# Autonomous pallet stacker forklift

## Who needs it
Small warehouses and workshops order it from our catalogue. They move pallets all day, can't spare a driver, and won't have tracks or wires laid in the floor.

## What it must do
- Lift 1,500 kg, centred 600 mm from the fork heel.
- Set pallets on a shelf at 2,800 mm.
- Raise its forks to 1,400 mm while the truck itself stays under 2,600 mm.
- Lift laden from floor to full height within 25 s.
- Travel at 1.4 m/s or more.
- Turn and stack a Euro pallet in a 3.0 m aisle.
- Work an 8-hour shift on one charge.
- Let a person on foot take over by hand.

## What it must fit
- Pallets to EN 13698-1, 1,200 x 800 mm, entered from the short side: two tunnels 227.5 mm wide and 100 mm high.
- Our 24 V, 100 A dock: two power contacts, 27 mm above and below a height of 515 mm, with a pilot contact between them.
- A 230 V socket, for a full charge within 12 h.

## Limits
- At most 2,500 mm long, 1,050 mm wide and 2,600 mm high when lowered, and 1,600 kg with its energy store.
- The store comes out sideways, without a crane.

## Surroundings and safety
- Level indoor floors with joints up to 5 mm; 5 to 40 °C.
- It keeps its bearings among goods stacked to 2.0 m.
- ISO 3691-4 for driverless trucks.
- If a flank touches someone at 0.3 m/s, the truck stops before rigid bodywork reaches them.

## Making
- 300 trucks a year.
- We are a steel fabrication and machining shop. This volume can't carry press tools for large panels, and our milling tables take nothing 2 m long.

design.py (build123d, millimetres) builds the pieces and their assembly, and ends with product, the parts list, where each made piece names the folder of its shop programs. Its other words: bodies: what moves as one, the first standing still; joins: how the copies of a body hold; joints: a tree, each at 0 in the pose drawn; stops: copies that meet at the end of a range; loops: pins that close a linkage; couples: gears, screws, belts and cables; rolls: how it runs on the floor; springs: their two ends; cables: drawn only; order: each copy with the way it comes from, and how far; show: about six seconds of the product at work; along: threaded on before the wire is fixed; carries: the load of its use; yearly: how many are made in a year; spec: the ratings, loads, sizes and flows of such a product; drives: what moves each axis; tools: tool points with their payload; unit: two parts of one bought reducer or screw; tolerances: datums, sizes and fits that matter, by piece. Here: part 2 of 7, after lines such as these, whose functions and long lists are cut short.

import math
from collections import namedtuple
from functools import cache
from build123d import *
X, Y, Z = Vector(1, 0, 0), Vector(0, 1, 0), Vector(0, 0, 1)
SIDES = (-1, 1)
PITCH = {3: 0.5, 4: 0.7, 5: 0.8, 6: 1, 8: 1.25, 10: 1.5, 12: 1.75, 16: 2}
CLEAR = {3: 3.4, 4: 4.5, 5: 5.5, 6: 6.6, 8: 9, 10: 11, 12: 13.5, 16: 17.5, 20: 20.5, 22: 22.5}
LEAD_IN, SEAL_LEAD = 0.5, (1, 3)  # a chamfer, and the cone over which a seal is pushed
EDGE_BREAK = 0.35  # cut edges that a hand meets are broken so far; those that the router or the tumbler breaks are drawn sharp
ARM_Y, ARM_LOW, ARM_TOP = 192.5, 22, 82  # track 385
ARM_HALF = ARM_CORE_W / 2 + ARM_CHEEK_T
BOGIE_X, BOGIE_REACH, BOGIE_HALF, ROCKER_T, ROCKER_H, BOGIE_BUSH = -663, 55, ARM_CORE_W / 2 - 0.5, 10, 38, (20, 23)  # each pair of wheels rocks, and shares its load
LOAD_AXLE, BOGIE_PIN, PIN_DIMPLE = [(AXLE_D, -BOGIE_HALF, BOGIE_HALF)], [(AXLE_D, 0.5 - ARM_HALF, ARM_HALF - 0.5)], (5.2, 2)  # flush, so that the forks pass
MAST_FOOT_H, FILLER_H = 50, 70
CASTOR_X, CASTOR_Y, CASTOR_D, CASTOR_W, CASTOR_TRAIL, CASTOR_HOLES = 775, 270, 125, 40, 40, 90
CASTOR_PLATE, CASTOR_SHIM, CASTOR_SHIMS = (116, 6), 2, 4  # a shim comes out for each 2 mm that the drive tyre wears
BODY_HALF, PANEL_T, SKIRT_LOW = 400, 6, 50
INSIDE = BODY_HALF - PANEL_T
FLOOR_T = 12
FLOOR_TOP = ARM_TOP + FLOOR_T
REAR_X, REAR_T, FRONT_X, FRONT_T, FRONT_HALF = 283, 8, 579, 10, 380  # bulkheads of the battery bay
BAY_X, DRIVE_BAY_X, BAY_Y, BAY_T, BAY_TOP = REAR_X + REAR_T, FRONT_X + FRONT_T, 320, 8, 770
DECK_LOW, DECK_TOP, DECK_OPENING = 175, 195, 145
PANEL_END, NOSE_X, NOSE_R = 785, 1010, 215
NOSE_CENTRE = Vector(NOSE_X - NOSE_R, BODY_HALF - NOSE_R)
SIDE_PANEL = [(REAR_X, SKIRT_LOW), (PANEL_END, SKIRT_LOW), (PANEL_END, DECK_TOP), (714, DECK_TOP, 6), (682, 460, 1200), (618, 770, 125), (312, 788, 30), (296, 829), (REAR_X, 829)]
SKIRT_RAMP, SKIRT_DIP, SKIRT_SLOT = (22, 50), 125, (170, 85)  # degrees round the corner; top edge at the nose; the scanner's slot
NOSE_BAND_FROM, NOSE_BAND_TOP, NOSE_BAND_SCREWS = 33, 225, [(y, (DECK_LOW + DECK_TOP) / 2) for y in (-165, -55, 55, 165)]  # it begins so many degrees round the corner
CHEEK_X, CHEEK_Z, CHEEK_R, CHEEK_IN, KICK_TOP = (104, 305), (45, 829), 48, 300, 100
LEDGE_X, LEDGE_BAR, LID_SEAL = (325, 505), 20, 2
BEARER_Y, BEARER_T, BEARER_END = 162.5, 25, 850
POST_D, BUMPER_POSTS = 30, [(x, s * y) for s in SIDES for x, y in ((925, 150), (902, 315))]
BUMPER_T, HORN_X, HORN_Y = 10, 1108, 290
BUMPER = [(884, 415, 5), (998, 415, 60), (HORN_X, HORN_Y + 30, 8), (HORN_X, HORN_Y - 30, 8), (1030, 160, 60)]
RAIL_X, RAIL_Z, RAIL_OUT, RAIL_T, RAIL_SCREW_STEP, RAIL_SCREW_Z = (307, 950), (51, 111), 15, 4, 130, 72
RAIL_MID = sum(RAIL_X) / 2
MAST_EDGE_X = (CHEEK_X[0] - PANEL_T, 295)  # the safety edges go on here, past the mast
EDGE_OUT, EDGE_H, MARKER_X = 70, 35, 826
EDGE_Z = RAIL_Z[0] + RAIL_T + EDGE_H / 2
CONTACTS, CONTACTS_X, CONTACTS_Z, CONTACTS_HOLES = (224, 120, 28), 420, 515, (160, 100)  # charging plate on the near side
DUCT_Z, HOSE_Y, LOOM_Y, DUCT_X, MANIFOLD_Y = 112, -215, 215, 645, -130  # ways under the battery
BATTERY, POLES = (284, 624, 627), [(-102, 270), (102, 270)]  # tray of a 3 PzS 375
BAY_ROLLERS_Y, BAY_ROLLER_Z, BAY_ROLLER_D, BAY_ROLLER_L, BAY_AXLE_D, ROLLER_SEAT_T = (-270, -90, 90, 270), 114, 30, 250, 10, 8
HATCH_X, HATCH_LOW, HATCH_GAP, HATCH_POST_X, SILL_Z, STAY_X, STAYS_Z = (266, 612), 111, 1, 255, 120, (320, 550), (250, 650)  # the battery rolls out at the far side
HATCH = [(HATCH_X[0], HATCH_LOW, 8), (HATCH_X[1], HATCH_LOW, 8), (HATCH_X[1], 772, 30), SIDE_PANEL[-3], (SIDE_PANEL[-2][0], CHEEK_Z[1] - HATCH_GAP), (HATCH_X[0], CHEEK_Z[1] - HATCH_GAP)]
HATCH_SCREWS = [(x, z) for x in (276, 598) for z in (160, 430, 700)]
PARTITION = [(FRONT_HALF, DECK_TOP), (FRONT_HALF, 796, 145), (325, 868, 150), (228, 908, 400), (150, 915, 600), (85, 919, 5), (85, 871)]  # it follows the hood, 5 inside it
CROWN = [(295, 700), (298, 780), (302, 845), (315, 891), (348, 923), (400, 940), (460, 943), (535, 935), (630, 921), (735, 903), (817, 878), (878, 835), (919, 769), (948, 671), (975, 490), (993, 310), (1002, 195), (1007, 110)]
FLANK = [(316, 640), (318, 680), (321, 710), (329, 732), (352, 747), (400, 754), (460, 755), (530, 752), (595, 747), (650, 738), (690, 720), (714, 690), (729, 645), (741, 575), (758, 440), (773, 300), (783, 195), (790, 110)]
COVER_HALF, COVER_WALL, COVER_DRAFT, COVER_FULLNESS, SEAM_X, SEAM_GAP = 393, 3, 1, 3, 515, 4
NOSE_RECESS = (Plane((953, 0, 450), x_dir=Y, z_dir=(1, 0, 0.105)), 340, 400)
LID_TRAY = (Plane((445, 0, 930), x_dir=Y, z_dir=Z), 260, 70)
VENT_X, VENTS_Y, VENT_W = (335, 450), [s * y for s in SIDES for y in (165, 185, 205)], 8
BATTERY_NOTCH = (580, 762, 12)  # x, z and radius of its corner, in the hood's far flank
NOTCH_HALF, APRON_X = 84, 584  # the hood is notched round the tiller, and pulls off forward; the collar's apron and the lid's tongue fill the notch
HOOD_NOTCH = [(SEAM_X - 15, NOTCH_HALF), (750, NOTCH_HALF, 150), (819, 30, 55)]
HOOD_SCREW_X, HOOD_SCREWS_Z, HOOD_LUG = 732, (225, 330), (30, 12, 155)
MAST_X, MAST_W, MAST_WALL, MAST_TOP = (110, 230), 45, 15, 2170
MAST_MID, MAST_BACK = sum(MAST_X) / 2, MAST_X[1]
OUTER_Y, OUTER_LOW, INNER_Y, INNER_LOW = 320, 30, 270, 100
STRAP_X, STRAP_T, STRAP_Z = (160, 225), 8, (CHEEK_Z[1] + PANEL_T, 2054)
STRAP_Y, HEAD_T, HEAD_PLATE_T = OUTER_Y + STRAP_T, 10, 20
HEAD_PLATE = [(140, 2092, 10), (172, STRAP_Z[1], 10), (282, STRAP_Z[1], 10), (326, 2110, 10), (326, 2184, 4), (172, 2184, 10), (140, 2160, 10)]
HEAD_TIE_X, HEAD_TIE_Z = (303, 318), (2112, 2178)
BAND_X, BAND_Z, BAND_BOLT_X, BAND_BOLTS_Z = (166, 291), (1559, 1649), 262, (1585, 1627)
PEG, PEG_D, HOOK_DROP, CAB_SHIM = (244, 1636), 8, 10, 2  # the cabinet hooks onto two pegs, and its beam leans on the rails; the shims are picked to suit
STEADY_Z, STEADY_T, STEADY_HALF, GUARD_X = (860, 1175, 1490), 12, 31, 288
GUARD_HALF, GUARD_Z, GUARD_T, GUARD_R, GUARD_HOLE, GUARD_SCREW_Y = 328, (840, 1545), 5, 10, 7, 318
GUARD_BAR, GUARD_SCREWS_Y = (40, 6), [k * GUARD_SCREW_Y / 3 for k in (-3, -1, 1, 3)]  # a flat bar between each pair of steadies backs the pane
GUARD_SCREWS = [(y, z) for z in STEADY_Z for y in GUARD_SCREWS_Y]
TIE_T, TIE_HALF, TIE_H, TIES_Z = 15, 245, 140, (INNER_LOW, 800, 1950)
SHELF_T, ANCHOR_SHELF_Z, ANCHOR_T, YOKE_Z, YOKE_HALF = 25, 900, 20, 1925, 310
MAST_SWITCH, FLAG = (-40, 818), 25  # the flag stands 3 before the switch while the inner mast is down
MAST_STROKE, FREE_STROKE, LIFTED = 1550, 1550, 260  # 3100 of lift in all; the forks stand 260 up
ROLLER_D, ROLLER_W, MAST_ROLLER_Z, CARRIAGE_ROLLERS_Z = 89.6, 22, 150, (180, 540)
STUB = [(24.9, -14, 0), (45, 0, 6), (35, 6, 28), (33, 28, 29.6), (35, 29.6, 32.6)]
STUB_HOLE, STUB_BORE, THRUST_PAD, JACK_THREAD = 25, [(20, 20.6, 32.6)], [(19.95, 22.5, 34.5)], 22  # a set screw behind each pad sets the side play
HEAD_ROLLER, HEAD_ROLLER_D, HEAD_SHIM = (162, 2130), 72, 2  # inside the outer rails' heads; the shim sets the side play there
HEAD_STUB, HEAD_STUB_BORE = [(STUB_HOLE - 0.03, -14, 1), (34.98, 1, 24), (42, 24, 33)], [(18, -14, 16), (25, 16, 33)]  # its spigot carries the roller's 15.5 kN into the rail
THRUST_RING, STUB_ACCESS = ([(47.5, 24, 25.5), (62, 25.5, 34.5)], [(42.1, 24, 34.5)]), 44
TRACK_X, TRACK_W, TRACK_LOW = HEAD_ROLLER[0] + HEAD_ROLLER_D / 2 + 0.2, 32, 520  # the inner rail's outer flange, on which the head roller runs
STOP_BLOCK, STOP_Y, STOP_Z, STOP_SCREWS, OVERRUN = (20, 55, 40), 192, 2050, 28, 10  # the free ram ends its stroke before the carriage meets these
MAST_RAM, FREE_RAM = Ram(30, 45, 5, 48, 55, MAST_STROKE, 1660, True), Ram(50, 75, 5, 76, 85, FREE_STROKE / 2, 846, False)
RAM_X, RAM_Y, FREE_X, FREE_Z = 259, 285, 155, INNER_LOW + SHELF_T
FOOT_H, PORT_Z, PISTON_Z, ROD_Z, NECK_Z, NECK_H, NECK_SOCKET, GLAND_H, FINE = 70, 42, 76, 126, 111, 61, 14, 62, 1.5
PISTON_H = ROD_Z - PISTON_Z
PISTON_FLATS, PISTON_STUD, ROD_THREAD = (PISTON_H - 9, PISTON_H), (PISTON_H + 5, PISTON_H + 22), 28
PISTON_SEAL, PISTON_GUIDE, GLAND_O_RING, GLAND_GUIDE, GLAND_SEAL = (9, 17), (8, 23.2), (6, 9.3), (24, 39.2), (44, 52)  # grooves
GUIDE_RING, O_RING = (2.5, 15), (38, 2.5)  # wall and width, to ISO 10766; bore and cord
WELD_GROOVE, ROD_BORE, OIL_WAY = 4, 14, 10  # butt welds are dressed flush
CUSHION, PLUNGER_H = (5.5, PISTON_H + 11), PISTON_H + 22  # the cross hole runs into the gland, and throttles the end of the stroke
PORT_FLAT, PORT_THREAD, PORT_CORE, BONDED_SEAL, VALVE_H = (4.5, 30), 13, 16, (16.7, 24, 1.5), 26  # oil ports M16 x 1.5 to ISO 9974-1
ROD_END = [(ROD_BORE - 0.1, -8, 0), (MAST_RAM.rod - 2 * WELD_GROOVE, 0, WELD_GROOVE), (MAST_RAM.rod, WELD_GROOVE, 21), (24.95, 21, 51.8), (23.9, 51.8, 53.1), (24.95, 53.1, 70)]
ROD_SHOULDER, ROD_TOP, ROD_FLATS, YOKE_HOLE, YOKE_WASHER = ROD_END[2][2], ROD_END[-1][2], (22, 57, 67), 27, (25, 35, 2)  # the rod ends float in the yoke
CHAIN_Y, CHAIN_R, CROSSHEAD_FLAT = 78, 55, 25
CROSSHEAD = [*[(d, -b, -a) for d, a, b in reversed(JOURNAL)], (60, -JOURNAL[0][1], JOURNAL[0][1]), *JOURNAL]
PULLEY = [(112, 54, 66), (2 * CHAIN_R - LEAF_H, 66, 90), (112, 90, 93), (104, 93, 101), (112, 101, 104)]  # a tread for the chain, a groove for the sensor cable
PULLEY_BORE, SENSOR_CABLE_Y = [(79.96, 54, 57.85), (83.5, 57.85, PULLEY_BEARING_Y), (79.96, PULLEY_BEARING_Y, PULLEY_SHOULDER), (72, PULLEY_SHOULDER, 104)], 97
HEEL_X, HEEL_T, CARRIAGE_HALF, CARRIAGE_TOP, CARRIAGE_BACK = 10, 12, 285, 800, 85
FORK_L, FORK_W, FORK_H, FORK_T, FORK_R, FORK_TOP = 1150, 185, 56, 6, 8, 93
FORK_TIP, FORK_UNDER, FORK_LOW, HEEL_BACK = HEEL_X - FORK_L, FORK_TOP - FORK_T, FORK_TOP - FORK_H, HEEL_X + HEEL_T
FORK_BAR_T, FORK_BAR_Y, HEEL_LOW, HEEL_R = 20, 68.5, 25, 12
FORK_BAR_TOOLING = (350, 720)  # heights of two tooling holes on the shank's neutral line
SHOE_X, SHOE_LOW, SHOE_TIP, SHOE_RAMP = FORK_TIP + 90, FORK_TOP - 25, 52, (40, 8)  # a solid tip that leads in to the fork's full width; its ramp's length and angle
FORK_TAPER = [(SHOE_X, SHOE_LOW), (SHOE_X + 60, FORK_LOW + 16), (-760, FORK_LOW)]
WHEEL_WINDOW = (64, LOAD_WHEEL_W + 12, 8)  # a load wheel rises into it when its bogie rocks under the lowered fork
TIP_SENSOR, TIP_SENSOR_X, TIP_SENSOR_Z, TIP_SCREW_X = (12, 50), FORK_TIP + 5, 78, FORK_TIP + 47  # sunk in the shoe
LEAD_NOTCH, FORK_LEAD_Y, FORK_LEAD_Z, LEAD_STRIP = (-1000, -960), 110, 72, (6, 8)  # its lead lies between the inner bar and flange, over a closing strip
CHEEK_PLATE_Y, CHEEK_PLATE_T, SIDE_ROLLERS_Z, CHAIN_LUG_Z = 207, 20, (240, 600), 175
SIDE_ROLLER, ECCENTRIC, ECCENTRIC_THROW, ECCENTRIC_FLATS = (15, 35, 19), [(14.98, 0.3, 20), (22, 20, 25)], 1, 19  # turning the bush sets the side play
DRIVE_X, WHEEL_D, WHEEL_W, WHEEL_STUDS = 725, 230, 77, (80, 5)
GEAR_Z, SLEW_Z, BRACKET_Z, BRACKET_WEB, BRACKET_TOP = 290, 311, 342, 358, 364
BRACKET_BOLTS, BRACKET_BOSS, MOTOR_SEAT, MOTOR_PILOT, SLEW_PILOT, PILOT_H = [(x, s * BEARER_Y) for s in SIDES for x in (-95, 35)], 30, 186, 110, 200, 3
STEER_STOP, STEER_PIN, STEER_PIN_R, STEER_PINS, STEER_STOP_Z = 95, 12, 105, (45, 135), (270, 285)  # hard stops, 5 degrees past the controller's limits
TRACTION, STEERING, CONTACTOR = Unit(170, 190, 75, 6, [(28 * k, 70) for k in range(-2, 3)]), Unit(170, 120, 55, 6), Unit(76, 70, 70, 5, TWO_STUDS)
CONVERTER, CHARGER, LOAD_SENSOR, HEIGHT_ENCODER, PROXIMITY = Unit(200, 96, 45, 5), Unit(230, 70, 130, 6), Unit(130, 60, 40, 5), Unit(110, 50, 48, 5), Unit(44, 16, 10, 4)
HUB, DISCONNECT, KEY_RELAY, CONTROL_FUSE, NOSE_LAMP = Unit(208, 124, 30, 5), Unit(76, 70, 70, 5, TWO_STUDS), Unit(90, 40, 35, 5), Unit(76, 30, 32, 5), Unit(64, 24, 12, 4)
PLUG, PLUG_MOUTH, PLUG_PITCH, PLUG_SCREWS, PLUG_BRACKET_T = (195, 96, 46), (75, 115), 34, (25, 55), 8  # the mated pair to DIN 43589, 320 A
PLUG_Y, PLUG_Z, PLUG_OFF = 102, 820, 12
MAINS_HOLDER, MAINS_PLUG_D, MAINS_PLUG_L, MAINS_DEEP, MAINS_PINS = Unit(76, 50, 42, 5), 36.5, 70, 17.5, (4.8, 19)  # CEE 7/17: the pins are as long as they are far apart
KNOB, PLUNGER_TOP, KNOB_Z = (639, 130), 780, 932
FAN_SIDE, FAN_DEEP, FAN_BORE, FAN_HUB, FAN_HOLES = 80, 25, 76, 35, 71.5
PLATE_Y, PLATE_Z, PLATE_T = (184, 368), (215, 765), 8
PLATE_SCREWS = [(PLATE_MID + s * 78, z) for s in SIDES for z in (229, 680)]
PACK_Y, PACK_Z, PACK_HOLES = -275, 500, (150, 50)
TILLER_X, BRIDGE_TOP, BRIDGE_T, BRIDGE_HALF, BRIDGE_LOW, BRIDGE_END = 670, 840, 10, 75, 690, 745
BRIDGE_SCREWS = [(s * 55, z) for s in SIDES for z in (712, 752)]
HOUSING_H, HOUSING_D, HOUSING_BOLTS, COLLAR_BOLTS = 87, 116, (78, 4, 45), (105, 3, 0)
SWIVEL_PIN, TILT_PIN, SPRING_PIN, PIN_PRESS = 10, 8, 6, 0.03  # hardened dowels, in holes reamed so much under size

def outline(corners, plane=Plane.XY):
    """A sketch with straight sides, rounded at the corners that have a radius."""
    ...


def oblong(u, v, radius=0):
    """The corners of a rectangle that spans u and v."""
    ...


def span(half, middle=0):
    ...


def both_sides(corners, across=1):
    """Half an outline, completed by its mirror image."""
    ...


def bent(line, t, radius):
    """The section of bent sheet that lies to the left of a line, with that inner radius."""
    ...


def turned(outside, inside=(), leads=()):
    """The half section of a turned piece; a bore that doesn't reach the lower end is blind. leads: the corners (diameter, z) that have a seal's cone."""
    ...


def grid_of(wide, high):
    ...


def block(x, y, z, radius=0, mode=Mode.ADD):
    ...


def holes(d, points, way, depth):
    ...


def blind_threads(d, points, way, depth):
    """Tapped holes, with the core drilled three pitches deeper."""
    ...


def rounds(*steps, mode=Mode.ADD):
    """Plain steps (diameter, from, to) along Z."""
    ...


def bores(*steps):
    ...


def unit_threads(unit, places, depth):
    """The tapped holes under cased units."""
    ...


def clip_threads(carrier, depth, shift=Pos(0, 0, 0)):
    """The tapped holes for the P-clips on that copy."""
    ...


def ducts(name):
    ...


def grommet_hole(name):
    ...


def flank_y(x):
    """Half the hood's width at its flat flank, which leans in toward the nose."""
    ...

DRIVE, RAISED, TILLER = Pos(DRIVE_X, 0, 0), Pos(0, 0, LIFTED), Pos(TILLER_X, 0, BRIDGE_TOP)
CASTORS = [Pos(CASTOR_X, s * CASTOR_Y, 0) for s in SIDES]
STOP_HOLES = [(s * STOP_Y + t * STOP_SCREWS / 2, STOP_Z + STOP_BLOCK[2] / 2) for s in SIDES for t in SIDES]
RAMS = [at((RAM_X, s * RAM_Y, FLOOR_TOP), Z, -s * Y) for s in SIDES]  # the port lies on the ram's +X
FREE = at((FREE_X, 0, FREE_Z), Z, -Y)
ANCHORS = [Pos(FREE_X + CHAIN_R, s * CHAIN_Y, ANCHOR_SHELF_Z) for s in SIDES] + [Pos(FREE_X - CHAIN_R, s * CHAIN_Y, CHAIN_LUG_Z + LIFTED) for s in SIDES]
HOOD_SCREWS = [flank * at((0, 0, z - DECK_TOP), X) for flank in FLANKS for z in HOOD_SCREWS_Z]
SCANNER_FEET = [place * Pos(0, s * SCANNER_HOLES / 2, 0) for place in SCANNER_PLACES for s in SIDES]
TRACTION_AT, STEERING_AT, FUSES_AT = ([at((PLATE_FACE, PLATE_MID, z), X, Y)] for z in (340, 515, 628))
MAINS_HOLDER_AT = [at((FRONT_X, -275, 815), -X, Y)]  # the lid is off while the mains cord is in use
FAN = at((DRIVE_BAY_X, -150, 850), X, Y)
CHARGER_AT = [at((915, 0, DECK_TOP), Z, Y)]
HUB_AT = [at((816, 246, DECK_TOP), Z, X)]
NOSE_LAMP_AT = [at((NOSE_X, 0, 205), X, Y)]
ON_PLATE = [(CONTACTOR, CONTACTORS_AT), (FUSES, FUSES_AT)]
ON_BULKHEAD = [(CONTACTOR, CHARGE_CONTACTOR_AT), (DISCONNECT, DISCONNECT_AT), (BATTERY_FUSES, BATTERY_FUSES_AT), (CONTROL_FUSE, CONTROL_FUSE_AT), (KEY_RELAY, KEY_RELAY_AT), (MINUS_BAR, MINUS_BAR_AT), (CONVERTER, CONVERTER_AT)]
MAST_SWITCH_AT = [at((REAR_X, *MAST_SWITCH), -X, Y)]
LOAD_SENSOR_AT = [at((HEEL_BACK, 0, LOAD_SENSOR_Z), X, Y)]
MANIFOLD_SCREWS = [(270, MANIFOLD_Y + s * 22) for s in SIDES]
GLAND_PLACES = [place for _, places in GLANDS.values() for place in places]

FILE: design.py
def make_mast_foot_filler():
    with BuildPart() as filler:  # it carries the foot on into the channel, and is welded to its web and both flanges
        block(span(MAST_BACK - MAST_MID - MAST_WALL - 0.5, MAST_MID), (OUTER_Y - MAST_W, OUTER_Y - MAST_WALL), span(FILLER_H / 2))
    return filler.part


def make_mast_heel():
    with BuildPart() as heel:  # it ties the whole rear flange to the support arm and the floor plate
        block((MAST_BACK, MAST_BACK + MAST_FOOT_H), (ARM_Y + ARM_HALF, OUTER_Y), span(MAST_FOOT_H / 2))
        holes(22, [(RAM_X, RAM_Y, MAST_FOOT_H / 2)], -Z, MAST_FOOT_H)  # the mast ram's screw goes in here
    return heel.part


def make_floor_plate():
    with BuildPart() as floor:
        block((MAST_BACK, FRONT_X), span(INSIDE), (ARM_TOP, FLOOR_TOP))
        holes(CLEAR[12], [ram.position for ram in RAMS], -Z, FLOOR_T)
        holes(6, [(x, y, FLOOR_TOP) for x, y in MANIFOLD_SCREWS], -Z, FLOOR_T)
        grommet_hole("Floor grommet")
        clip_threads("Floor plate-1", FLOOR_T)
    return floor.part


def make_rear_bulkhead():
    with BuildPart() as wall:
        block((REAR_X, BAY_X), span(INSIDE), (FLOOR_TOP, CHEEK_Z[1]))
        for y in (MANIFOLD_Y, LOOM_Y - 15):  # ways for the hose and the looms
            extrude(outline(oblong(span(36, y), (FLOOR_TOP - 20, FLOOR_TOP + 60), 12), Plane.YZ.offset(REAR_X)), REAR_T, dir=X, mode=Mode.SUBTRACT)
        unit_threads(PROXIMITY, MAST_SWITCH_AT, REAR_T)
        clip_threads("Rear bulkhead-1", REAR_T)
    return wall.part


def make_front_bulkhead():
    with BuildPart() as wall:
        half = [(ARM_Y + ARM_HALF, ARM_LOW), (OUTER_Y, SKIRT_LOW), (INSIDE, SKIRT_LOW), (INSIDE, DECK_TOP), *PARTITION]
        extrude(outline(both_sides(half, 0), Plane.YZ.offset(FRONT_X)), FRONT_T, dir=X)
        ducts("Bulkhead edge trim")
        holes(6, [(FRONT_X, y, z) for y, z in PLATE_SCREWS], X, FRONT_T)
        holes(10, [(FRONT_X, y, z) for y, z in BRIDGE_SCREWS] + [(FRONT_X, PACK_Y + u, PACK_Z + v) for u, v in grid_of(*PACK_HOLES)], X, FRONT_T)
        grommet_hole("Bulkhead grommet")
        for unit, places in (*ON_BULKHEAD, (MAINS_HOLDER, MAINS_HOLDER_AT)):
            unit_threads(unit, places, FRONT_T)
        holes(CLEAR[20], [place.position for place in GLAND_PLACES], -X, FRONT_T)
        holes(FAN_BORE, [FAN.position], -X, FRONT_T)
        holes(4, [(FAN * Pos(u, v)).position for u, v in grid_of(FAN_HOLES, FAN_HOLES)], -X, FRONT_T)
    return wall.part


def make_plug_bracket():
    with BuildPart() as bracket:  # it carries the battery connector's fixed half
        block((-PLUG_OFF, PLUG_MOUTH[0]), span(30), (-PLUG_BRACKET_T, 0))
        holes(6, [(x, 0, 0) for x in PLUG_SCREWS], -Z, PLUG_BRACKET_T)
    return bracket.part


def make_bay_wall():
    with BuildPart() as wall:
        block((BAY_X, FRONT_X), span(BAY_T / 2), (FLOOR_TOP, BAY_TOP))
    return wall.part


def make_roller_seat():
    notch = BAY_AXLE_D + 0.6
    with BuildPart() as seat:
        with BuildSketch():
            add(outline(oblong(span(BAY_ROLLER_D / 2), (FLOOR_TOP - BAY_ROLLER_Z, BAY_AXLE_D))))
            with Locations((0, (notch + BAY_AXLE_D) / 2)):
                SlotCenterToCenter(2 * BAY_AXLE_D, notch, rotation=90, mode=Mode.SUBTRACT)
        extrude(amount=ROLLER_SEAT_T / 2, both=True)
    return seat.part


def make_battery_door():
    with BuildPart() as door:
        extrude(outline(HATCH, Plane.XZ), PANEL_T / 2, both=True)
        holes(CLEAR[8], [(x, -PANEL_T / 2, z) for x, z in HATCH_SCREWS], Y, PANEL_T)
    return door.part


def make_door_stay():
    with BuildPart() as stay:  # it keeps the battery from rolling
        block(STAY_X, (BATTERY[1] / 2 + 1, BODY_HALF), span(PANEL_T / 2))
    return stay.part


def make_lid_ledge():
    with BuildPart() as ledge:
        block(LEDGE_X, span(LEDGE_BAR / 2), (BAY_TOP - 10, BAY_TOP))
    return ledge.part


def side_panel(rear):
    """A side panel that begins at that x."""
    with BuildPart() as panel:
        extrude(outline([(rear, SKIRT_LOW), *SIDE_PANEL[1:-1], (rear, CHEEK_Z[1])], Plane.XZ), PANEL_T / 2, both=True)
        holes(6, [(RAIL_MID + k * RAIL_SCREW_STEP, -PANEL_T / 2, RAIL_SCREW_Z) for k in (-1, 0, 1)], Y, PANEL_T)
    return panel.part


def make_far_side_panel():
    with BuildPart() as panel:
        add(side_panel(HATCH_POST_X))
        extrude(outline(oblong((BAY_X, FRONT_X), (SILL_Z, MAST_TOP), 6), Plane.XZ), PANEL_T, both=True, mode=Mode.SUBTRACT)
        holes(8, [(x, -PANEL_T / 2, z) for x, z in HATCH_SCREWS], Y, PANEL_T)
    return panel.part


def make_near_side_panel():
    with BuildPart() as panel:
        add(side_panel(REAR_X))
        holes(6, [(CONTACTS_X + u, -PANEL_T / 2, CONTACTS_Z + v) for u, v in grid_of(*CONTACTS_HOLES)], Y, PANEL_T)
        holes(30, [(CONTACTS_X, -PANEL_T / 2, CONTACTS_Z)], Y, PANEL_T)
    return panel.part


def cheek_section(out):
    """The bent plate round the mast's foot, out from the cheek's own outer face."""
    x, y = CHEEK_X[0] - out, BODY_HALF + PANEL_T + out
    return outline(bent([(CHEEK_X[1], y), (x, y), (x, CHEEK_IN + 2 * out)], PANEL_T, CHEEK_R + out))


def make_mast_cheek():
    with BuildPart() as cheek:
        extrude(cheek_section(0), (CHEEK_Z[1] - CHEEK_Z[0]) / 2, both=True)
    return cheek.part


def make_door_cheek():
    with BuildPart() as cheek:  # the far mast cheek, cut back for the battery door
        add(make_mast_cheek())
        block((HATCH_X[0] - HATCH_GAP, CHEEK_X[1]), (INSIDE, 2 * BODY_HALF), (HATCH_LOW - HATCH_GAP - sum(CHEEK_Z) / 2, CHEEK_Z[1]), mode=Mode.SUBTRACT)
    return cheek.part


def make_kick_strip():
    with BuildPart() as strip:
        extrude(cheek_section(PANEL_T), (KICK_TOP - CHEEK_Z[0]) / 2, both=True)
    return strip.part


def make_edge_plate():
    with BuildPart() as plate:  # it backs the mast's safety edge, past the round corner too
        block(MAST_EDGE_X, span(PANEL_T / 2), span(EDGE_H / 2, EDGE_Z))
    return plate.part


def make_cheek_cap():
    with BuildPart() as cap:
        y = BODY_HALF + PANEL_T
        extrude(outline([(CHEEK_X[0], OUTER_Y), (BAY_X, OUTER_Y), (CHEEK_X[1], INSIDE), (CHEEK_X[1], y), (CHEEK_X[0], y, CHEEK_R + PANEL_T)]), PANEL_T / 2, both=True)
    return cap.part


def make_nose_deck():
    with BuildPart() as deck:
        half = [(DRIVE_X + DECK_OPENING, DECK_OPENING, 120), (DRIVE_BAY_X, DECK_OPENING), (DRIVE_BAY_X, INSIDE), (NOSE_X - PANEL_T, INSIDE, NOSE_R - PANEL_T)]
        extrude(outline(both_sides(half), Plane.XY.offset(DECK_LOW)), DECK_TOP - DECK_LOW, dir=Z)
        ducts("Deck edge trim")
        clip_threads("Nose deck-1", DECK_TOP - DECK_LOW)
        holes(10, [castor.position + (u, v, DECK_LOW) for castor in CASTORS for u, v in grid_of(CASTOR_HOLES, CASTOR_HOLES)], Z, DECK_TOP - DECK_LOW)
        unit_threads(CHARGER, CHARGER_AT, DECK_TOP - DECK_LOW)
        unit_threads(HUB, HUB_AT, DECK_TOP - DECK_LOW)
        blind_threads(8, [(NOSE_X - PANEL_T, y, z) for y, z in NOSE_BAND_SCREWS], -X, 16)
    return deck.part


def make_castor_shim():
    with BuildPart() as shim:
        block(span(CASTOR_PLATE[0] / 2), span(CASTOR_PLATE[0] / 2), (0, CASTOR_SHIM), 10)
        holes(CLEAR[10], [(x, y, 0) for x, y in grid_of(CASTOR_HOLES, CASTOR_HOLES)], Z, CASTOR_SHIM)
    return shim.part


def round_the_nose(low, top):
    """Plate that is rolled round the nose deck, between these heights."""
    plan = bent([(PANEL_END, -BODY_HALF), (NOSE_X, -BODY_HALF), (NOSE_X, BODY_HALF), (PANEL_END, BODY_HALF)], PANEL_T, NOSE_R - PANEL_T)
    extrude(outline(plan, Plane.XY.offset(low)), top - low, dir=Z)


def spoke(angle, s=1):
    return Vector(math.sin(math.radians(angle)), s * math.cos(math.radians(angle)))


def nose_sector(angle, z):
    """All that lies ahead of that angle round each corner of the nose."""
    far = NOSE_CENTRE + spoke(angle) * 2 * NOSE_R
    return outline(both_sides([(NOSE_CENTRE.X, NOSE_CENTRE.Y), (far.X, far.Y)]), Plane.XY.offset(z))


def make_nose_skirt():
    with BuildPart() as skirt:
        round_the_nose(SKIRT_LOW, DECK_TOP)
        for s in SIDES:  # the top edge ramps down round each corner
            planes = [Plane((NOSE_CENTRE.X, s * NOSE_CENTRE.Y, 0), x_dir=way, z_dir=way.cross(Z)) for way in (spoke(SKIRT_RAMP[0] + k * (SKIRT_RAMP[1] - SKIRT_RAMP[0]) / 4, s) for k in range(5))]
            loft([outline(oblong(span(20, NOSE_R), (DECK_TOP - k * (DECK_TOP - SKIRT_DIP) / 4, DECK_TOP + 10)), plane) for k, plane in enumerate(planes)], mode=Mode.SUBTRACT)
        extrude(nose_sector(SKIRT_RAMP[1], SKIRT_DIP), DECK_TOP, dir=Z, mode=Mode.SUBTRACT)
        extrude(outline(oblong(span(SKIRT_SLOT[0]), (SKIRT_SLOT[1], DECK_TOP), 15), Plane.YZ.offset(NOSE_X)), PANEL_T, dir=-X, mode=Mode.SUBTRACT)
    return skirt.part


def make_nose_band():
    with BuildPart() as band:  # it shields the hood's lower edge
        round_the_nose(DECK_LOW, NOSE_BAND_TOP)
        extrude(nose_sector(NOSE_BAND_FROM, 0), 2 * NOSE_BAND_TOP, dir=Z, mode=Mode.INTERSECT)
        holes(CLEAR[8], [(NOSE_X, y, z) for y, z in NOSE_BAND_SCREWS], -X, PANEL_T)
        unit_threads(NOSE_LAMP, NOSE_LAMP_AT, PANEL_T)
    return band.part


def make_drive_bearer():
    with BuildPart() as bearer:
        side = [(DRIVE_BAY_X, DECK_TOP), (BEARER_END, DECK_TOP), (BEARER_END - 60, BRACKET_Z), (DRIVE_BAY_X, BRACKET_Z)]
        extrude(outline(side, Plane.XZ), BEARER_T / 2, both=True)
        blind_threads(12, [(DRIVE_X + x, 0, BRACKET_Z) for x, _ in BRACKET_BOLTS[:2]], -Z, 23)
    return bearer.part


def make_steering_stop():
    way = X.rotate(Axis.Z, STEER_PINS[0] - STEER_STOP)
    inner, outer = (way * (STEER_PIN_R + out) + way.cross(Z) * STEER_PIN / 2 for out in (-10, 20))
    half = [(outer.X, BEARER_T / 2 - BEARER_Y), (outer.X, outer.Y), (inner.X, inner.Y)]
    with BuildPart() as stop:
        corners = both_sides(half, 0)
        extrude(outline([*corners[:3], (0, -118, 90), *corners[3:]], Plane.XY.offset(STEER_STOP_Z[0])), STEER_STOP_Z[1] - STEER_STOP_Z[0], dir=Z)
    return stop.part


def make_bumper_post():
    with BuildPart() as post:
        rounds((POST_D, SKIRT_LOW, DECK_LOW))
        blind_threads(10, [(0, 0, SKIRT_LOW)], Z, 20)
    return post.part


def make_hood_lug():
    wide, thick, high = HOOD_LUG
    with BuildPart() as lug:
        block((-thick, 0), span(wide / 2), (0, high))
        holes(6, [(0, 0, z - DECK_TOP) for z in HOOD_SCREWS_Z], -X, thick)
    return lug.part


def make_bumper_plate():
    with BuildPart() as bumper:
        extrude(outline(both_sides(BUMPER), Plane.XY.offset(SKIRT_LOW)), BUMPER_T, dir=-Z)
        holes(12.5, [(x, y, SKIRT_LOW) for x, y in BUMPER_POSTS], -Z, BUMPER_T)
        holes(5, [foot.position for foot in SCANNER_FEET], -Z, BUMPER_T)
    return bumper.part


def make_side_rail():
    low, top = RAIL_Z
    with BuildPart() as rail:
        angle = [(0, low), (RAIL_OUT, low), (RAIL_OUT, low + RAIL_T), (RAIL_T, low + RAIL_T), (RAIL_T, top), (0, top)]
        extrude(outline(angle, Plane.YZ), RAIL_X[1] - RAIL_MID, both=True)
        holes(CLEAR[6], [(k * RAIL_SCREW_STEP, 0, RAIL_SCREW_Z) for k in (-1, 0, 1)], Y, RAIL_T)
    return rail.part


def make_controller_plate():
    with BuildPart() as plate:
        extrude(outline(oblong(PLATE_Y, PLATE_Z, 8), Plane.YZ.offset(DRIVE_BAY_X)), PLATE_T, dir=X)
        holes(CLEAR[6], [(DRIVE_BAY_X, y, z) for y, z in PLATE_SCREWS], X, PLATE_T)
        for unit, places in ((TRACTION, TRACTION_AT), (STEERING, STEERING_AT), *ON_PLATE):
            unit_threads(unit, places, PLATE_T)
    return plate.part


# ---------------------------------------------------------------- Hood and lid
def cover_rows(count=11, first=0.2):
    """(share of the half width, share of the way from flank to crown), at even steps round a full shoulder."""
    power = 2 / COVER_FULLNESS
    last = math.acos(first ** (1 / power))
    fine = [(math.sin(t) ** power, math.cos(t) ** power) for t in (last * k / 2000 for k in range(2001))]
    run = [0]
    for a, b in zip(fine, fine[1:]):
        run.append(run[-1] + math.hypot(b[0] - a[0], 0.7 * (b[1] - a[1])))
    half = [fine[min(range(len(run)), key=lambda i: abs(run[i] - run[-1] * k / count))] for k in range(count + 1)]
    half = [(wide / fine[-1][0], (rise - first) / (1 - first)) for wide, rise in half]
    return [(-wide, rise) for wide, rise in half[:0:-1]] + half


def dent(plane, wide, high, wall):
    """A pocket with sides at 45 degrees, one wall further in."""
    grow = wall * math.tan(math.radians(22.5))
    with BuildPart() as pocket:
        loft([outline(oblong(span(wide / 2 + grow + h), span(high / 2 + grow + h), 25 + grow + h), plane.offset(h - wall)) for h in (0, 45)], ruled=True)
        fillet(pocket.faces().sort_by(Axis(plane.origin, plane.z_dir))[0].edges(), 5 + wall)
    return pocket.part


@cache
def cover_body(wall=0):
    """Hood and lid as one solid; with a wall, the room inside them."""
    net = []
    for wide, rise in cover_rows():
        line = [(a + (c - a) * rise, b + (d - b) * rise) for (a, b), (c, d) in zip(FLANK, CROWN)]
        net.append([Vector(x, wide * flank_y(x), z) for x, z in line])
    sections = []
    for j, row in enumerate(net):
        if j in (0, len(net) - 1):
            normals = [Vector(math.tan(math.radians(COVER_DRAFT)), 1 if j else -1, 0)] * len(row)
        else:
            normals = [(row[min(i + 1, len(row) - 1)] - row[max(i - 1, 0)]).cross(net[j + 1][i] - net[j - 1][i]) for i in range(len(row))]
        points = [p - n.normalized() * wall for p, n in zip(row, normals)]
        corner = Vector(points[0].X, points[0].Y, points[-1].Z)
        sections.append(Wire([Edge.make_spline(points, parameters=list(range(len(points)))), Edge.make_line(points[-1], corner), Edge.make_line(corner, points[0])]))
    with BuildPart() as body:
        add(Solid.make_loft(sections))
        for pocket in (NOSE_RECESS, LID_TRAY):
            add(dent(*pocket, wall), mode=Mode.SUBTRACT)
        crown = body.faces().sort_by(SortBy.AREA)[-1]
        fillet([edge for wire in crown.inner_wires() for edge in wire.edges()], 12 - wall)
    return body.part


def make_hood():
    with BuildPart() as hood:
        add(cover_body())
        block((SEAM_X + SEAM_GAP / 2, 2 * NOSE_X), span(2 * BODY_HALF), (DECK_TOP + 1, MAST_TOP), mode=Mode.INTERSECT)
        add(cover_body(COVER_WALL), mode=Mode.SUBTRACT)
        extrude(outline(both_sides(HOOD_NOTCH), Plane.XY.offset(BRIDGE_TOP)), 2 * HOUSING_H, dir=Z, mode=Mode.SUBTRACT)
        with Locations(*HOOD_SCREWS):
            Cylinder(3.75, 4 * COVER_WALL, mode=Mode.SUBTRACT)
        extrude(outline(oblong((0, BATTERY_NOTCH[0]), (0, BATTERY_NOTCH[1]), BATTERY_NOTCH[2]), Plane.XZ), BODY_HALF, dir=Y, mode=Mode.SUBTRACT)
        holes(CLEAR[10], [(*KNOB, PLUNGER_TOP)], Z, KNOB_Z - PLUNGER_TOP)
    return hood.part


def make_bay_lid():
    with BuildPart() as lid:
        add(cover_body())
        seam, half = SEAM_X - SEAM_GAP / 2, NOTCH_HALF - SEAM_GAP
        plan = both_sides([(0, BODY_HALF), (seam, BODY_HALF), (seam, half), (APRON_X - SEAM_GAP, half)])
        extrude(outline(plan, Plane.XY.offset(BAY_TOP + LID_SEAL)), MAST_TOP, dir=Z, mode=Mode.INTERSECT)
        add(cover_body(COVER_WALL), mode=Mode.SUBTRACT)
        with BuildSketch(Plane.XY.offset(BAY_TOP)):
            with Locations(*[(sum(VENT_X) / 2, y) for y in VENTS_Y]):
                SlotCenterToCenter(VENT_X[1] - VENT_X[0], VENT_W)
        extrude(amount=MAST_TOP, mode=Mode.SUBTRACT)
    return lid.part


# ---------------------------------------------------------------- Mast
def mast_channel(length):
    """A mast channel with its back on y = 0; the edges of its sawn ends are filed."""
    half = MAST_BACK - MAST_MID
    with BuildPart() as channel:
        extrude(outline(both_sides([(half, 0), (half, MAST_W), (half - MAST_WALL, MAST_W), (half - MAST_WALL, MAST_WALL)], 0)), length, dir=Z)
        chamfer(channel.edges().filter_by(Plane.XY), EDGE_BREAK)
    return channel.part

def outer_rail(s):
    with BuildPart() as rail:
        add(mast_channel(MAST_TOP - OUTER_LOW))
        holes(STUB_HOLE, [(s * (MAST_MID - HEAD_ROLLER[0]), 0, HEAD_ROLLER[1] - OUTER_LOW)], Y, MAST_WALL)  # reamed for the head stub
    return rail.part


def inner_rail(s):
    with BuildPart() as rail:
        add(mast_channel(MAST_TOP - INNER_LOW))
        holes(STUB_HOLE, [(0, 0, MAST_ROLLER_Z - INNER_LOW)], Y, MAST_WALL)
        holes(STUB_ACCESS, [(s * (MAST_MID - HEAD_ROLLER[0]), 0, HEAD_ROLLER[1] - INNER_LOW)], Y, MAST_WALL)  # the head stub and its screw go in here
    return rail.part


def make_near_outer_rail():
    return outer_rail(-1)


def make_far_outer_rail():
    return outer_rail(1)


def make_near_inner_rail():
    return inner_rail(-1)


def make_far_inner_rail():
    return inner_rail(1)


def make_mast_track():
    with BuildPart() as track:
        block((TRACK_X, TRACK_X + MAST_WALL), span(TRACK_W / 2), (TRACK_LOW, MAST_TOP))
    return track.part


def make_head_stub():
    with BuildPart() as stub:
        revolve(turned(HEAD_STUB, HEAD_STUB_BORE), Axis.Z)
    return stub.part


def make_thrust_ring():
    with BuildPart() as ring:
        revolve(turned(*THRUST_RING), Axis.Z)
    return ring.part


def make_carriage_stop():
    deep, wide, high = STOP_BLOCK
    with BuildPart() as stop:
        block((MAST_BACK - deep, MAST_BACK), span(wide / 2), (STOP_Z, STOP_Z + high))
        holes(12, [(MAST_BACK, y + STOP_Y, z) for y, z in STOP_HOLES[:2]], -X, deep)
    return stop.part


def make_mast_flat():
    with BuildPart() as strap:
        block(STRAP_X, span(STRAP_T / 2), STRAP_Z)
    return strap.part


def make_mast_web():
    with BuildPart() as web:  # it ties the rail to the rear bulkhead, in line with the bay wall
        block((MAST_BACK, REAR_X), span(BAY_T / 2), (FLOOR_TOP, CHEEK_Z[1]))
    return web.part


def make_head_plate():
    with BuildPart() as plate:
        extrude(outline(HEAD_PLATE, Plane.XZ), HEAD_PLATE_T / 2, both=True)
        holes(16, [(HEAD_ROLLER[0], -HEAD_PLATE_T / 2, HEAD_ROLLER[1])], Y, HEAD_PLATE_T)  # for the head stub's screw
    return plate.part


def make_head_tie():
    with BuildPart() as tie:
        block(HEAD_TIE_X, span(OUTER_Y), HEAD_TIE_Z)
    return tie.part


def make_cabinet_lug():
    with BuildPart() as lug:
        extrude(outline(oblong(BAND_X, BAND_Z, 5), Plane.XZ), HEAD_T / 2, both=True)
        holes(CLEAR[8], [(BAND_BOLT_X, -HEAD_T / 2, z) for z in BAND_BOLTS_Z], Y, HEAD_T)
        holes(PEG_D - PIN_PRESS, [(PEG[0], -HEAD_T / 2, PEG[1])], Y, HEAD_T)
    return lug.part


def make_cabinet_shim():
    with BuildPart() as shim:
        extrude(outline(oblong((PEG[0] + PEG_D, BAND_X[1]), BAND_Z, 5), Plane.XZ), CAB_SHIM / 2, both=True)
        holes(CLEAR[8], [(BAND_BOLT_X, -CAB_SHIM / 2, z) for z in BAND_BOLTS_Z], Y, CAB_SHIM)
    return shim.part


def make_ram_steady():
    outer, rail_tip = GUARD_HALF - RAM_Y, OUTER_Y - MAST_W - RAM_Y
    with BuildPart() as steady:  # its corner is cut away where the inner rail passes
        extrude(outline([(MAST_BACK, rail_tip + 1), (MAST_BACK + TIE_T, -STEADY_HALF), (GUARD_X, -STEADY_HALF), (GUARD_X, outer), (MAST_BACK, outer)]), STEADY_T / 2, both=True)
        holes(MAST_RAM.barrel + 2, [(RAM_X, 0, -STEADY_T / 2)], Z, STEADY_T)
        blind_threads(5, [(GUARD_X, GUARD_SCREW_Y - RAM_Y, 0)], -X, 9)
    return steady.part


def make_guard_bar():
    high, thick = GUARD_BAR
    with BuildPart() as bar:
        block((GUARD_X - thick, GUARD_X), span(RAM_Y - STEADY_HALF), span(high / 2))
        holes(5, [(GUARD_X, y, 0) for y in GUARD_SCREWS_Y[1:-1]], -X, thick)
    return bar.part


def make_mast_guard():
    with BuildPart() as guard:
        extrude(outline(oblong(span(GUARD_HALF), GUARD_Z, GUARD_R), Plane.YZ.offset(GUARD_X)), GUARD_T, dir=X)
        holes(GUARD_HOLE, [(GUARD_X, y, z) for y, z in GUARD_SCREWS], X, GUARD_T)
    return guard.part


def make_inner_tie():
    with BuildPart() as tie:
        block((MAST_BACK, MAST_BACK + TIE_T), span(TIE_HALF), (0, TIE_H))
        clip_threads("Inner tie-2", TIE_T, Pos(0, 0, -TIES_Z[1]))
        holes(CLEAR[12], [(MAST_BACK, y, z - TIES_Z[2]) for y, z in STOP_HOLES], X, TIE_T)
    return tie.part


def make_switch_flag():
    with BuildPart() as flag:
        block((MAST_BACK + TIE_T, MAST_BACK + TIE_T + FLAG), span(FLAG / 2, MAST_SWITCH[0]), span(FLAG / 2, MAST_SWITCH[1]))
    return flag.part


def make_ram_shelf():
    with BuildPart() as shelf:
        front, back, tip, web = MAST_X[0] + MAST_WALL + 0.5, MAST_BACK - MAST_WALL - 0.5, INNER_Y - MAST_W - 0.5, INNER_Y - MAST_WALL
        half = [(MAST_X[0], 35, 10), (front, 55, 10), (front, web), (back, web), (back, tip), (MAST_BACK, tip)]
        extrude(outline(both_sides(half), Plane.XY.offset(INNER_LOW)), SHELF_T, dir=Z)
        holes(CLEAR[12], [FREE.position], -Z, SHELF_T)
    return shelf.part


def make_anchor_shelf():
    with BuildPart() as shelf:
        half = [(FREE_X - 54, 54, 50), (FREE_X + 25, 54, 10), (FREE_X + 25, 110, 20), (MAST_BACK, 180)]
        extrude(outline(both_sides(half), Plane.XY.offset(ANCHOR_SHELF_Z)), ANCHOR_T, dir=Z)
        holes(FREE_RAM.barrel + 2, [(FREE_X, 0, ANCHOR_SHELF_Z)], Z, ANCHOR_T)
        holes(CLEAR[16], [anchor.position for anchor in ANCHORS[:2]], Z, ANCHOR_T)
    return shelf.part


def make_ram_yoke():
    with BuildPart() as yoke:
        half = [(MAST_BACK, INNER_Y - 8), (MAST_BACK + 5, INNER_Y), (MAST_BACK + 5, YOKE_HALF, 10), (REAR_X, YOKE_HALF, 10)]
        extrude(outline(both_sides(half), Plane.XY.offset(YOKE_Z)), SHELF_T, dir=Z)
        holes(YOKE_HOLE, [(RAM_X, s * RAM_Y, YOKE_Z) for s in SIDES], Z, SHELF_T)
        grommet_hole("Yoke grommet")  # way of the free-lift hose
    return yoke.part


def ram_steps(ram):
    """The turned pieces of a ram, as (outside, inside, leads). The neck's socket centres it on the barrel, which the piston never leaves."""
    bore, wiper, pilot, rod_way, seat = ram.barrel - 2 * ram.wall, ram.rod + 10, ram.barrel - 3, ram.rod + 0.4, NECK_Z + NECK_H - ROD_Z

    def land(d, low, high, *grooves):
        steps = []
        for groove, a, b in grooves:
            steps += [(d, low, a), (groove, a, b)]
            low = b
        return [*steps, (d, low, high)]

    o_ring, seal = ([(O_RING[0], *GLAND_O_RING)], [(wiper, *GLAND_SEAL)]) if ram.plunger else ([], [])
    weld = PLUNGER_H - WELD_GROOVE
    plunger = [*land(bore - 0.6, 0, PISTON_H, (bore - 2 * GUIDE_RING[0], *PISTON_GUIDE)), (ram.rod, PISTON_H, weld), (ram.rod - 2 * WELD_GROOVE, weld, PLUNGER_H), (ROD_BORE - 0.1, PLUNGER_H, PLUNGER_H + 8)]
    piston = [*land(bore - 0.3, 0, 26, (seal_bore(ram), *PISTON_SEAL)), (bore - 2, 26, PISTON_H), (13, PISTON_H, PISTON_STUD[0]), (16, *PISTON_STUD)]
    return {
        "foot": ([(ram.barrel, 0, FOOT_H - WELD_GROOVE), (ram.barrel - ram.wall, FOOT_H - WELD_GROOVE, FOOT_H), (bore - 0.3, FOOT_H, PISTON_Z)], [(12, PORT_Z - 8, PISTON_Z)]),
        "neck": ([(ram.neck, 0, NECK_H)], [(ram.barrel + 0.1, 0, NECK_SOCKET), (pilot, NECK_SOCKET, 33), (ram.thread + 0.5, 33, 39), (ram.thread, 39, NECK_H)], [(pilot, 33)]),
        "gland": ([*land(pilot - 0.05, 0, 22, *o_ring), (ram.thread, 22, seat - 4), (ram.thread - 2.4, seat - 4, seat), (ram.neck, seat, GLAND_H)],
                  [*land(rod_way, 0, GLAND_H - 6, (ram.rod + 2 * GUIDE_RING[0], *GLAND_GUIDE), *seal), (wiper, GLAND_H - 6, GLAND_H)]),
        "piston": (plunger, [(OIL_WAY, 0, plunger[-1][2])]) if ram.plunger else (piston, []),
    }


def seal_bore(ram):
    """A plunger is sealed on its rod, a piston in its barrel."""
    return ram.rod if ram.plunger else ram.barrel - 2 * ram.wall - 10


def oil_port(point, way):
    holes(16 - FINE, [point], way, PORT_CORE)
    holes(16, [point], way, PORT_THREAD)


def ram_foot(ram):
    seat = ram.barrel / 2 - PORT_FLAT[0]
    with BuildPart() as foot:
        revolve(turned(*ram_steps(ram)["foot"]), Axis.Z)
        blind_threads(12, [(0, 0, 0)], Z, 18)
        block((seat, ram.barrel), span(ram.barrel), span(PORT_FLAT[1] / 2, PORT_Z), mode=Mode.SUBTRACT)  # seat of the bonded seal
        holes(OIL_WAY, [(0, 0, PORT_Z)], X, seat)
        oil_port((seat, 0, PORT_Z), -X)
    return foot.part


def ram_barrel(ram):
    top = NECK_Z + NECK_SOCKET + ram.stroke
    with BuildPart() as barrel:
        rounds((ram.barrel, FOOT_H, top))
        bores((ram.barrel - 2 * ram.wall, FOOT_H, top))
    return barrel.part


def ram_neck(ram):
    with BuildPart() as neck:
        revolve(turned(*ram_steps(ram)["neck"]), Axis.Z)
        if not ram.plunger:
            holes(2.5, [(0, 0, NECK_SOCKET + 1.5)], X, ram.neck)  # breather
    return neck.part


def ram_gland(ram):
    with BuildPart() as gland:
        revolve(turned(*ram_steps(ram)["gland"]), Axis.Z)
        holes(3.5, [(s * (ram.neck + ram.rod + 10) / 4, 0, GLAND_H) for s in SIDES], -Z, 5)  # for a pin spanner
    return gland.part


def make_mast_ram_foot():
    return ram_foot(MAST_RAM)


def make_mast_ram_barrel():
    return ram_barrel(MAST_RAM)


def make_mast_ram_neck():
    return ram_neck(MAST_RAM)


def make_mast_ram_gland():
    return ram_gland(MAST_RAM)


def make_mast_ram_piston():
    with BuildPart() as piston:
        revolve(turned(*ram_steps(MAST_RAM)["piston"]), Axis.Z)
        holes(CUSHION[0], [(MAST_RAM.rod / 2, 0, CUSHION[1])], -X, MAST_RAM.rod)  # oil passes to the room round the rod
    return piston.part


def make_mast_ram_rod():
    with BuildPart() as rod:  # hollow: it carries the oil up to the inner mast
        rounds((MAST_RAM.rod, 0, MAST_RAM.length))
        bores((ROD_BORE, 0, MAST_RAM.length))
    return rod.part


def rod_end_steps():
    return ROD_END, [(OIL_WAY, ROD_END[0][1], ROD_TOP)], [(MAST_RAM.rod, ROD_SHOULDER)]


def make_mast_rod_end():
    with BuildPart() as end:
        revolve(turned(*rod_end_steps()), Axis.Z)
        for s in SIDES:  # a spanner holds the rod here
            block(span(5, s * (ROD_FLATS[0] / 2 + 5)), span(MAST_RAM.rod), ROD_FLATS[1:], mode=Mode.SUBTRACT)
        oil_port((0, 0, ROD_TOP), -Z)
    return end.part


def make_free_ram_foot():
    return ram_foot(FREE_RAM)


def make_free_ram_barrel():
    return ram_barrel(FREE_RAM)


def make_free_ram_neck():
    return ram_neck(FREE_RAM)


def make_free_ram_gland():
    return ram_gland(FREE_RAM)


def make_free_ram_piston():
    with BuildPart() as piston:
        revolve(turned(*ram_steps(FREE_RAM)["piston"]), Axis.Z)
        for s in SIDES:
            block(span(5, s * (FREE_RAM.rod / 2 + 5)), span(FREE_RAM.rod), PISTON_FLATS, mode=Mode.SUBTRACT)
    return piston.part


def make_free_ram_rod():
    with BuildPart() as rod:
        radius, top = FREE_RAM.rod / 2, FREE_RAM.length
        revolve(outline([(0, 0), (radius, 0), (radius, top - SEAL_LEAD[1]), (radius - SEAL_LEAD[0], top), (0, top)], Plane.XZ), Axis.Z)
        blind_threads(16, [(0, 0, 0)], Z, ROD_THREAD)
        blind_threads(16, [(0, 0, FREE_RAM.length)], -Z, ROD_THREAD)
    return rod.part


def make_crosshead():
    with BuildPart() as head:
        revolve(turned(CROSSHEAD), Axis.Z)
        for s in SIDES:  # seats for the rod and for the screw's head
            block(span(5, s * (CROSSHEAD_FLAT + 5)), span(30), span(32), mode=Mode.SUBTRACT)
        holes(CLEAR[16], [(CROSSHEAD_FLAT, 0, 0)], -X, 2 * CROSSHEAD_FLAT)
    return head.part


def make_chain_pulley():
    with BuildPart() as pulley:
        revolve(turned(PULLEY, PULLEY_BORE), Axis.Z)
    return pulley.part


def make_roller_stub():
    with BuildPart() as stub:
        revolve(turned(STUB, STUB_BORE), Axis.Z)
        floor = STUB_BORE[0][1]
        bores((10 - PITCH[10], STUB[0][1], floor), (10, floor - JACK_THREAD, floor))  # the key reaches the set screw from inside the mast
    return stub.part


def make_thrust_pad():
    with BuildPart() as pad:
        revolve(turned(THRUST_PAD), Axis.Z)
    return pad.part


def make_load_axle():
    with BuildPart() as axle:
        revolve(turned(LOAD_AXLE), Axis.Z)
    return axle.part


# ---------------------------------------------------------------- Carriage
def make_fork_blade():
    half = FORK_W / 2
    with BuildPart() as blade:  # its end is bevelled, and welded through to the heel plate
        channel = bent([(half, FORK_LOW), (half, FORK_TOP), (-half, FORK_TOP), (-half, FORK_LOW)], FORK_T, FORK_R)
        extrude(outline(channel, Plane.YZ.offset(HEEL_X)), HEEL_X - SHOE_X, dir=-X)
        extrude(outline([*FORK_TAPER, (SHOE_X, FORK_LOW)], Plane.XZ), FORK_W, both=True, mode=Mode.SUBTRACT)
        with BuildSketch(Plane.XY.offset(FORK_UNDER)):
            with Locations(*[(BOGIE_X + s * BOGIE_REACH, 0) for s in SIDES]):
                RectangleRounded(*WHEEL_WINDOW)
        extrude(amount=FORK_T, mode=Mode.SUBTRACT)
    return blade.part


def shoe_blank():
    """The fork shoe as cut."""
    with BuildPart() as blank:
        extrude(outline(both_sides([(SHOE_X, FORK_W / 2), (FORK_TIP, SHOE_TIP, 25)]), Plane.XY.offset(SHOE_LOW)), FORK_TOP - SHOE_LOW, dir=Z)
    return blank.part


def make_fork_shoe():
    run, angle = SHOE_RAMP
    with BuildPart() as shoe:
        add(shoe_blank())
        split(bisect_by=Plane((FORK_TIP + run, 0, FORK_TOP), z_dir=Z.rotate(Axis.Y, -angle)), keep=Keep.BOTTOM)
        holes(TIP_SENSOR[0] + 0.1, [(FORK_TIP, 0, TIP_SENSOR_Z)], X, SHOE_X - FORK_TIP)
        holes(5, [(TIP_SCREW_X, 0, FORK_TOP)], -Z, FORK_TOP - TIP_SENSOR_Z)
    return shoe.part


def make_fork_bar():
    top = CARRIAGE_TOP - HEEL_T
    with BuildPart() as bar:
        side = [(SHOE_X, FORK_UNDER), *FORK_TAPER, (-300, FORK_LOW), (-60, HEEL_LOW), (CARRIAGE_BACK + 8, HEEL_LOW, 30), (CARRIAGE_BACK - 8, top), (HEEL_BACK, top), (HEEL_BACK, FORK_UNDER, HEEL_R)]
        extrude(outline(side, Plane.XZ), FORK_BAR_T / 2, both=True)
        extrude(outline(oblong(LEAD_NOTCH, (TIP_SENSOR_Z - 1, FORK_TOP), 4), Plane.XZ), FORK_BAR_T, both=True, mode=Mode.SUBTRACT)
        holes(CLEAR[6], [((HEEL_BACK + CARRIAGE_BACK) / 2, -FORK_BAR_T / 2, z) for z in FORK_BAR_TOOLING], Y, FORK_BAR_T)
    return bar.part


def make_lead_strip():
    with BuildPart() as strip:
        block((FORK_TAPER[-1][0], HEEL_X - HEEL_R), span(LEAD_STRIP[0] / 2), (FORK_LOW, FORK_LOW + LEAD_STRIP[1]))
    return strip.part


def make_heel_plate():
    face = Plane.YZ.offset(HEEL_X)
    with BuildPart() as plate:
        extrude(outline(both_sides([(CARRIAGE_HALF, FORK_LOW), (CARRIAGE_HALF, CARRIAGE_TOP, 8)], 0), face), HEEL_T, dir=X)
        for s in SIDES:  # notches for the support arm, the tip sensor's lead and the bars' heels
            block((HEEL_X, HEEL_BACK), span(FORK_BAR_Y, s * ARM_Y), (FORK_LOW, FORK_UNDER), mode=Mode.SUBTRACT)
            block((HEEL_X, HEEL_BACK), span(4, s * FORK_LEAD_Y), span(6, FORK_LEAD_Z), mode=Mode.SUBTRACT)
            for t in SIDES:
                block((HEEL_X, HEEL_BACK), span(FORK_BAR_T / 2 + 0.3, s * ARM_Y + t * FORK_BAR_Y), (FORK_LOW, FORK_UNDER + HEEL_R), mode=Mode.SUBTRACT)
        extrude(outline(oblong(span(100), (340, CARRIAGE_TOP - 60), 30), face), HEEL_T, dir=X, mode=Mode.SUBTRACT)  # sight window
        holes(36, [LOAD_SENSOR_AT[0].position], -X, HEEL_T)
        unit_threads(LOAD_SENSOR, LOAD_SENSOR_AT, HEEL_T)
        clip_threads("Heel plate-1", HEEL_T, RAISED.inverse())
    return plate.part


def make_carriage_cap():
    with BuildPart() as cap:
        block((HEEL_BACK, CARRIAGE_BACK), span(CARRIAGE_HALF - 8), (CARRIAGE_TOP - HEEL_T, CARRIAGE_TOP))
    return cap.part


def make_roller_plate():
    (low, high), web, round_stub, top = CARRIAGE_ROLLERS_Z, MAST_X[0], 34, CARRIAGE_TOP - HEEL_T
    lobe, nose, ledge = MAST_MID + round_stub, MAST_BACK - 4, STOP_Z - FREE_STROKE - OVERRUN
    with BuildPart() as plate:
        side = [(HEEL_BACK, FREE_Z), (lobe, FREE_Z, 20), (lobe, low + round_stub, 25), (web, low + round_stub, 8), (web, ledge - 50, 10), (nose, ledge - 50, 20), (nose, ledge), (lobe, ledge, 4)]
        side += [(lobe, high + round_stub, 25), (web, high + round_stub, 8), (web, high + 115, 20), (CARRIAGE_BACK - 8, top), (HEEL_BACK, top)]
        extrude(outline(side, Plane.XZ), CHEEK_PLATE_T / 2, both=True)
        holes(STUB_HOLE, [(MAST_MID, -CHEEK_PLATE_T / 2, z) for z in CARRIAGE_ROLLERS_Z], Y, CHEEK_PLATE_T)
        blind_threads(10, [(web, 0, z + ECCENTRIC_THROW) for z in SIDE_ROLLERS_Z], -X, 19)
    return plate.part


def make_eccentric_bush():
    with BuildPart() as bush:
        revolve(turned(ECCENTRIC), Axis.Z)
        for s in SIDES:
            block(span(5, s * (ECCENTRIC_FLATS / 2 + 5)), span(ECCENTRIC_FLATS), ECCENTRIC[1][1:], mode=Mode.SUBTRACT)
        holes(10.2, [(ECCENTRIC_THROW, 0, 0)], Z, ECCENTRIC[1][2])
    return bush.part
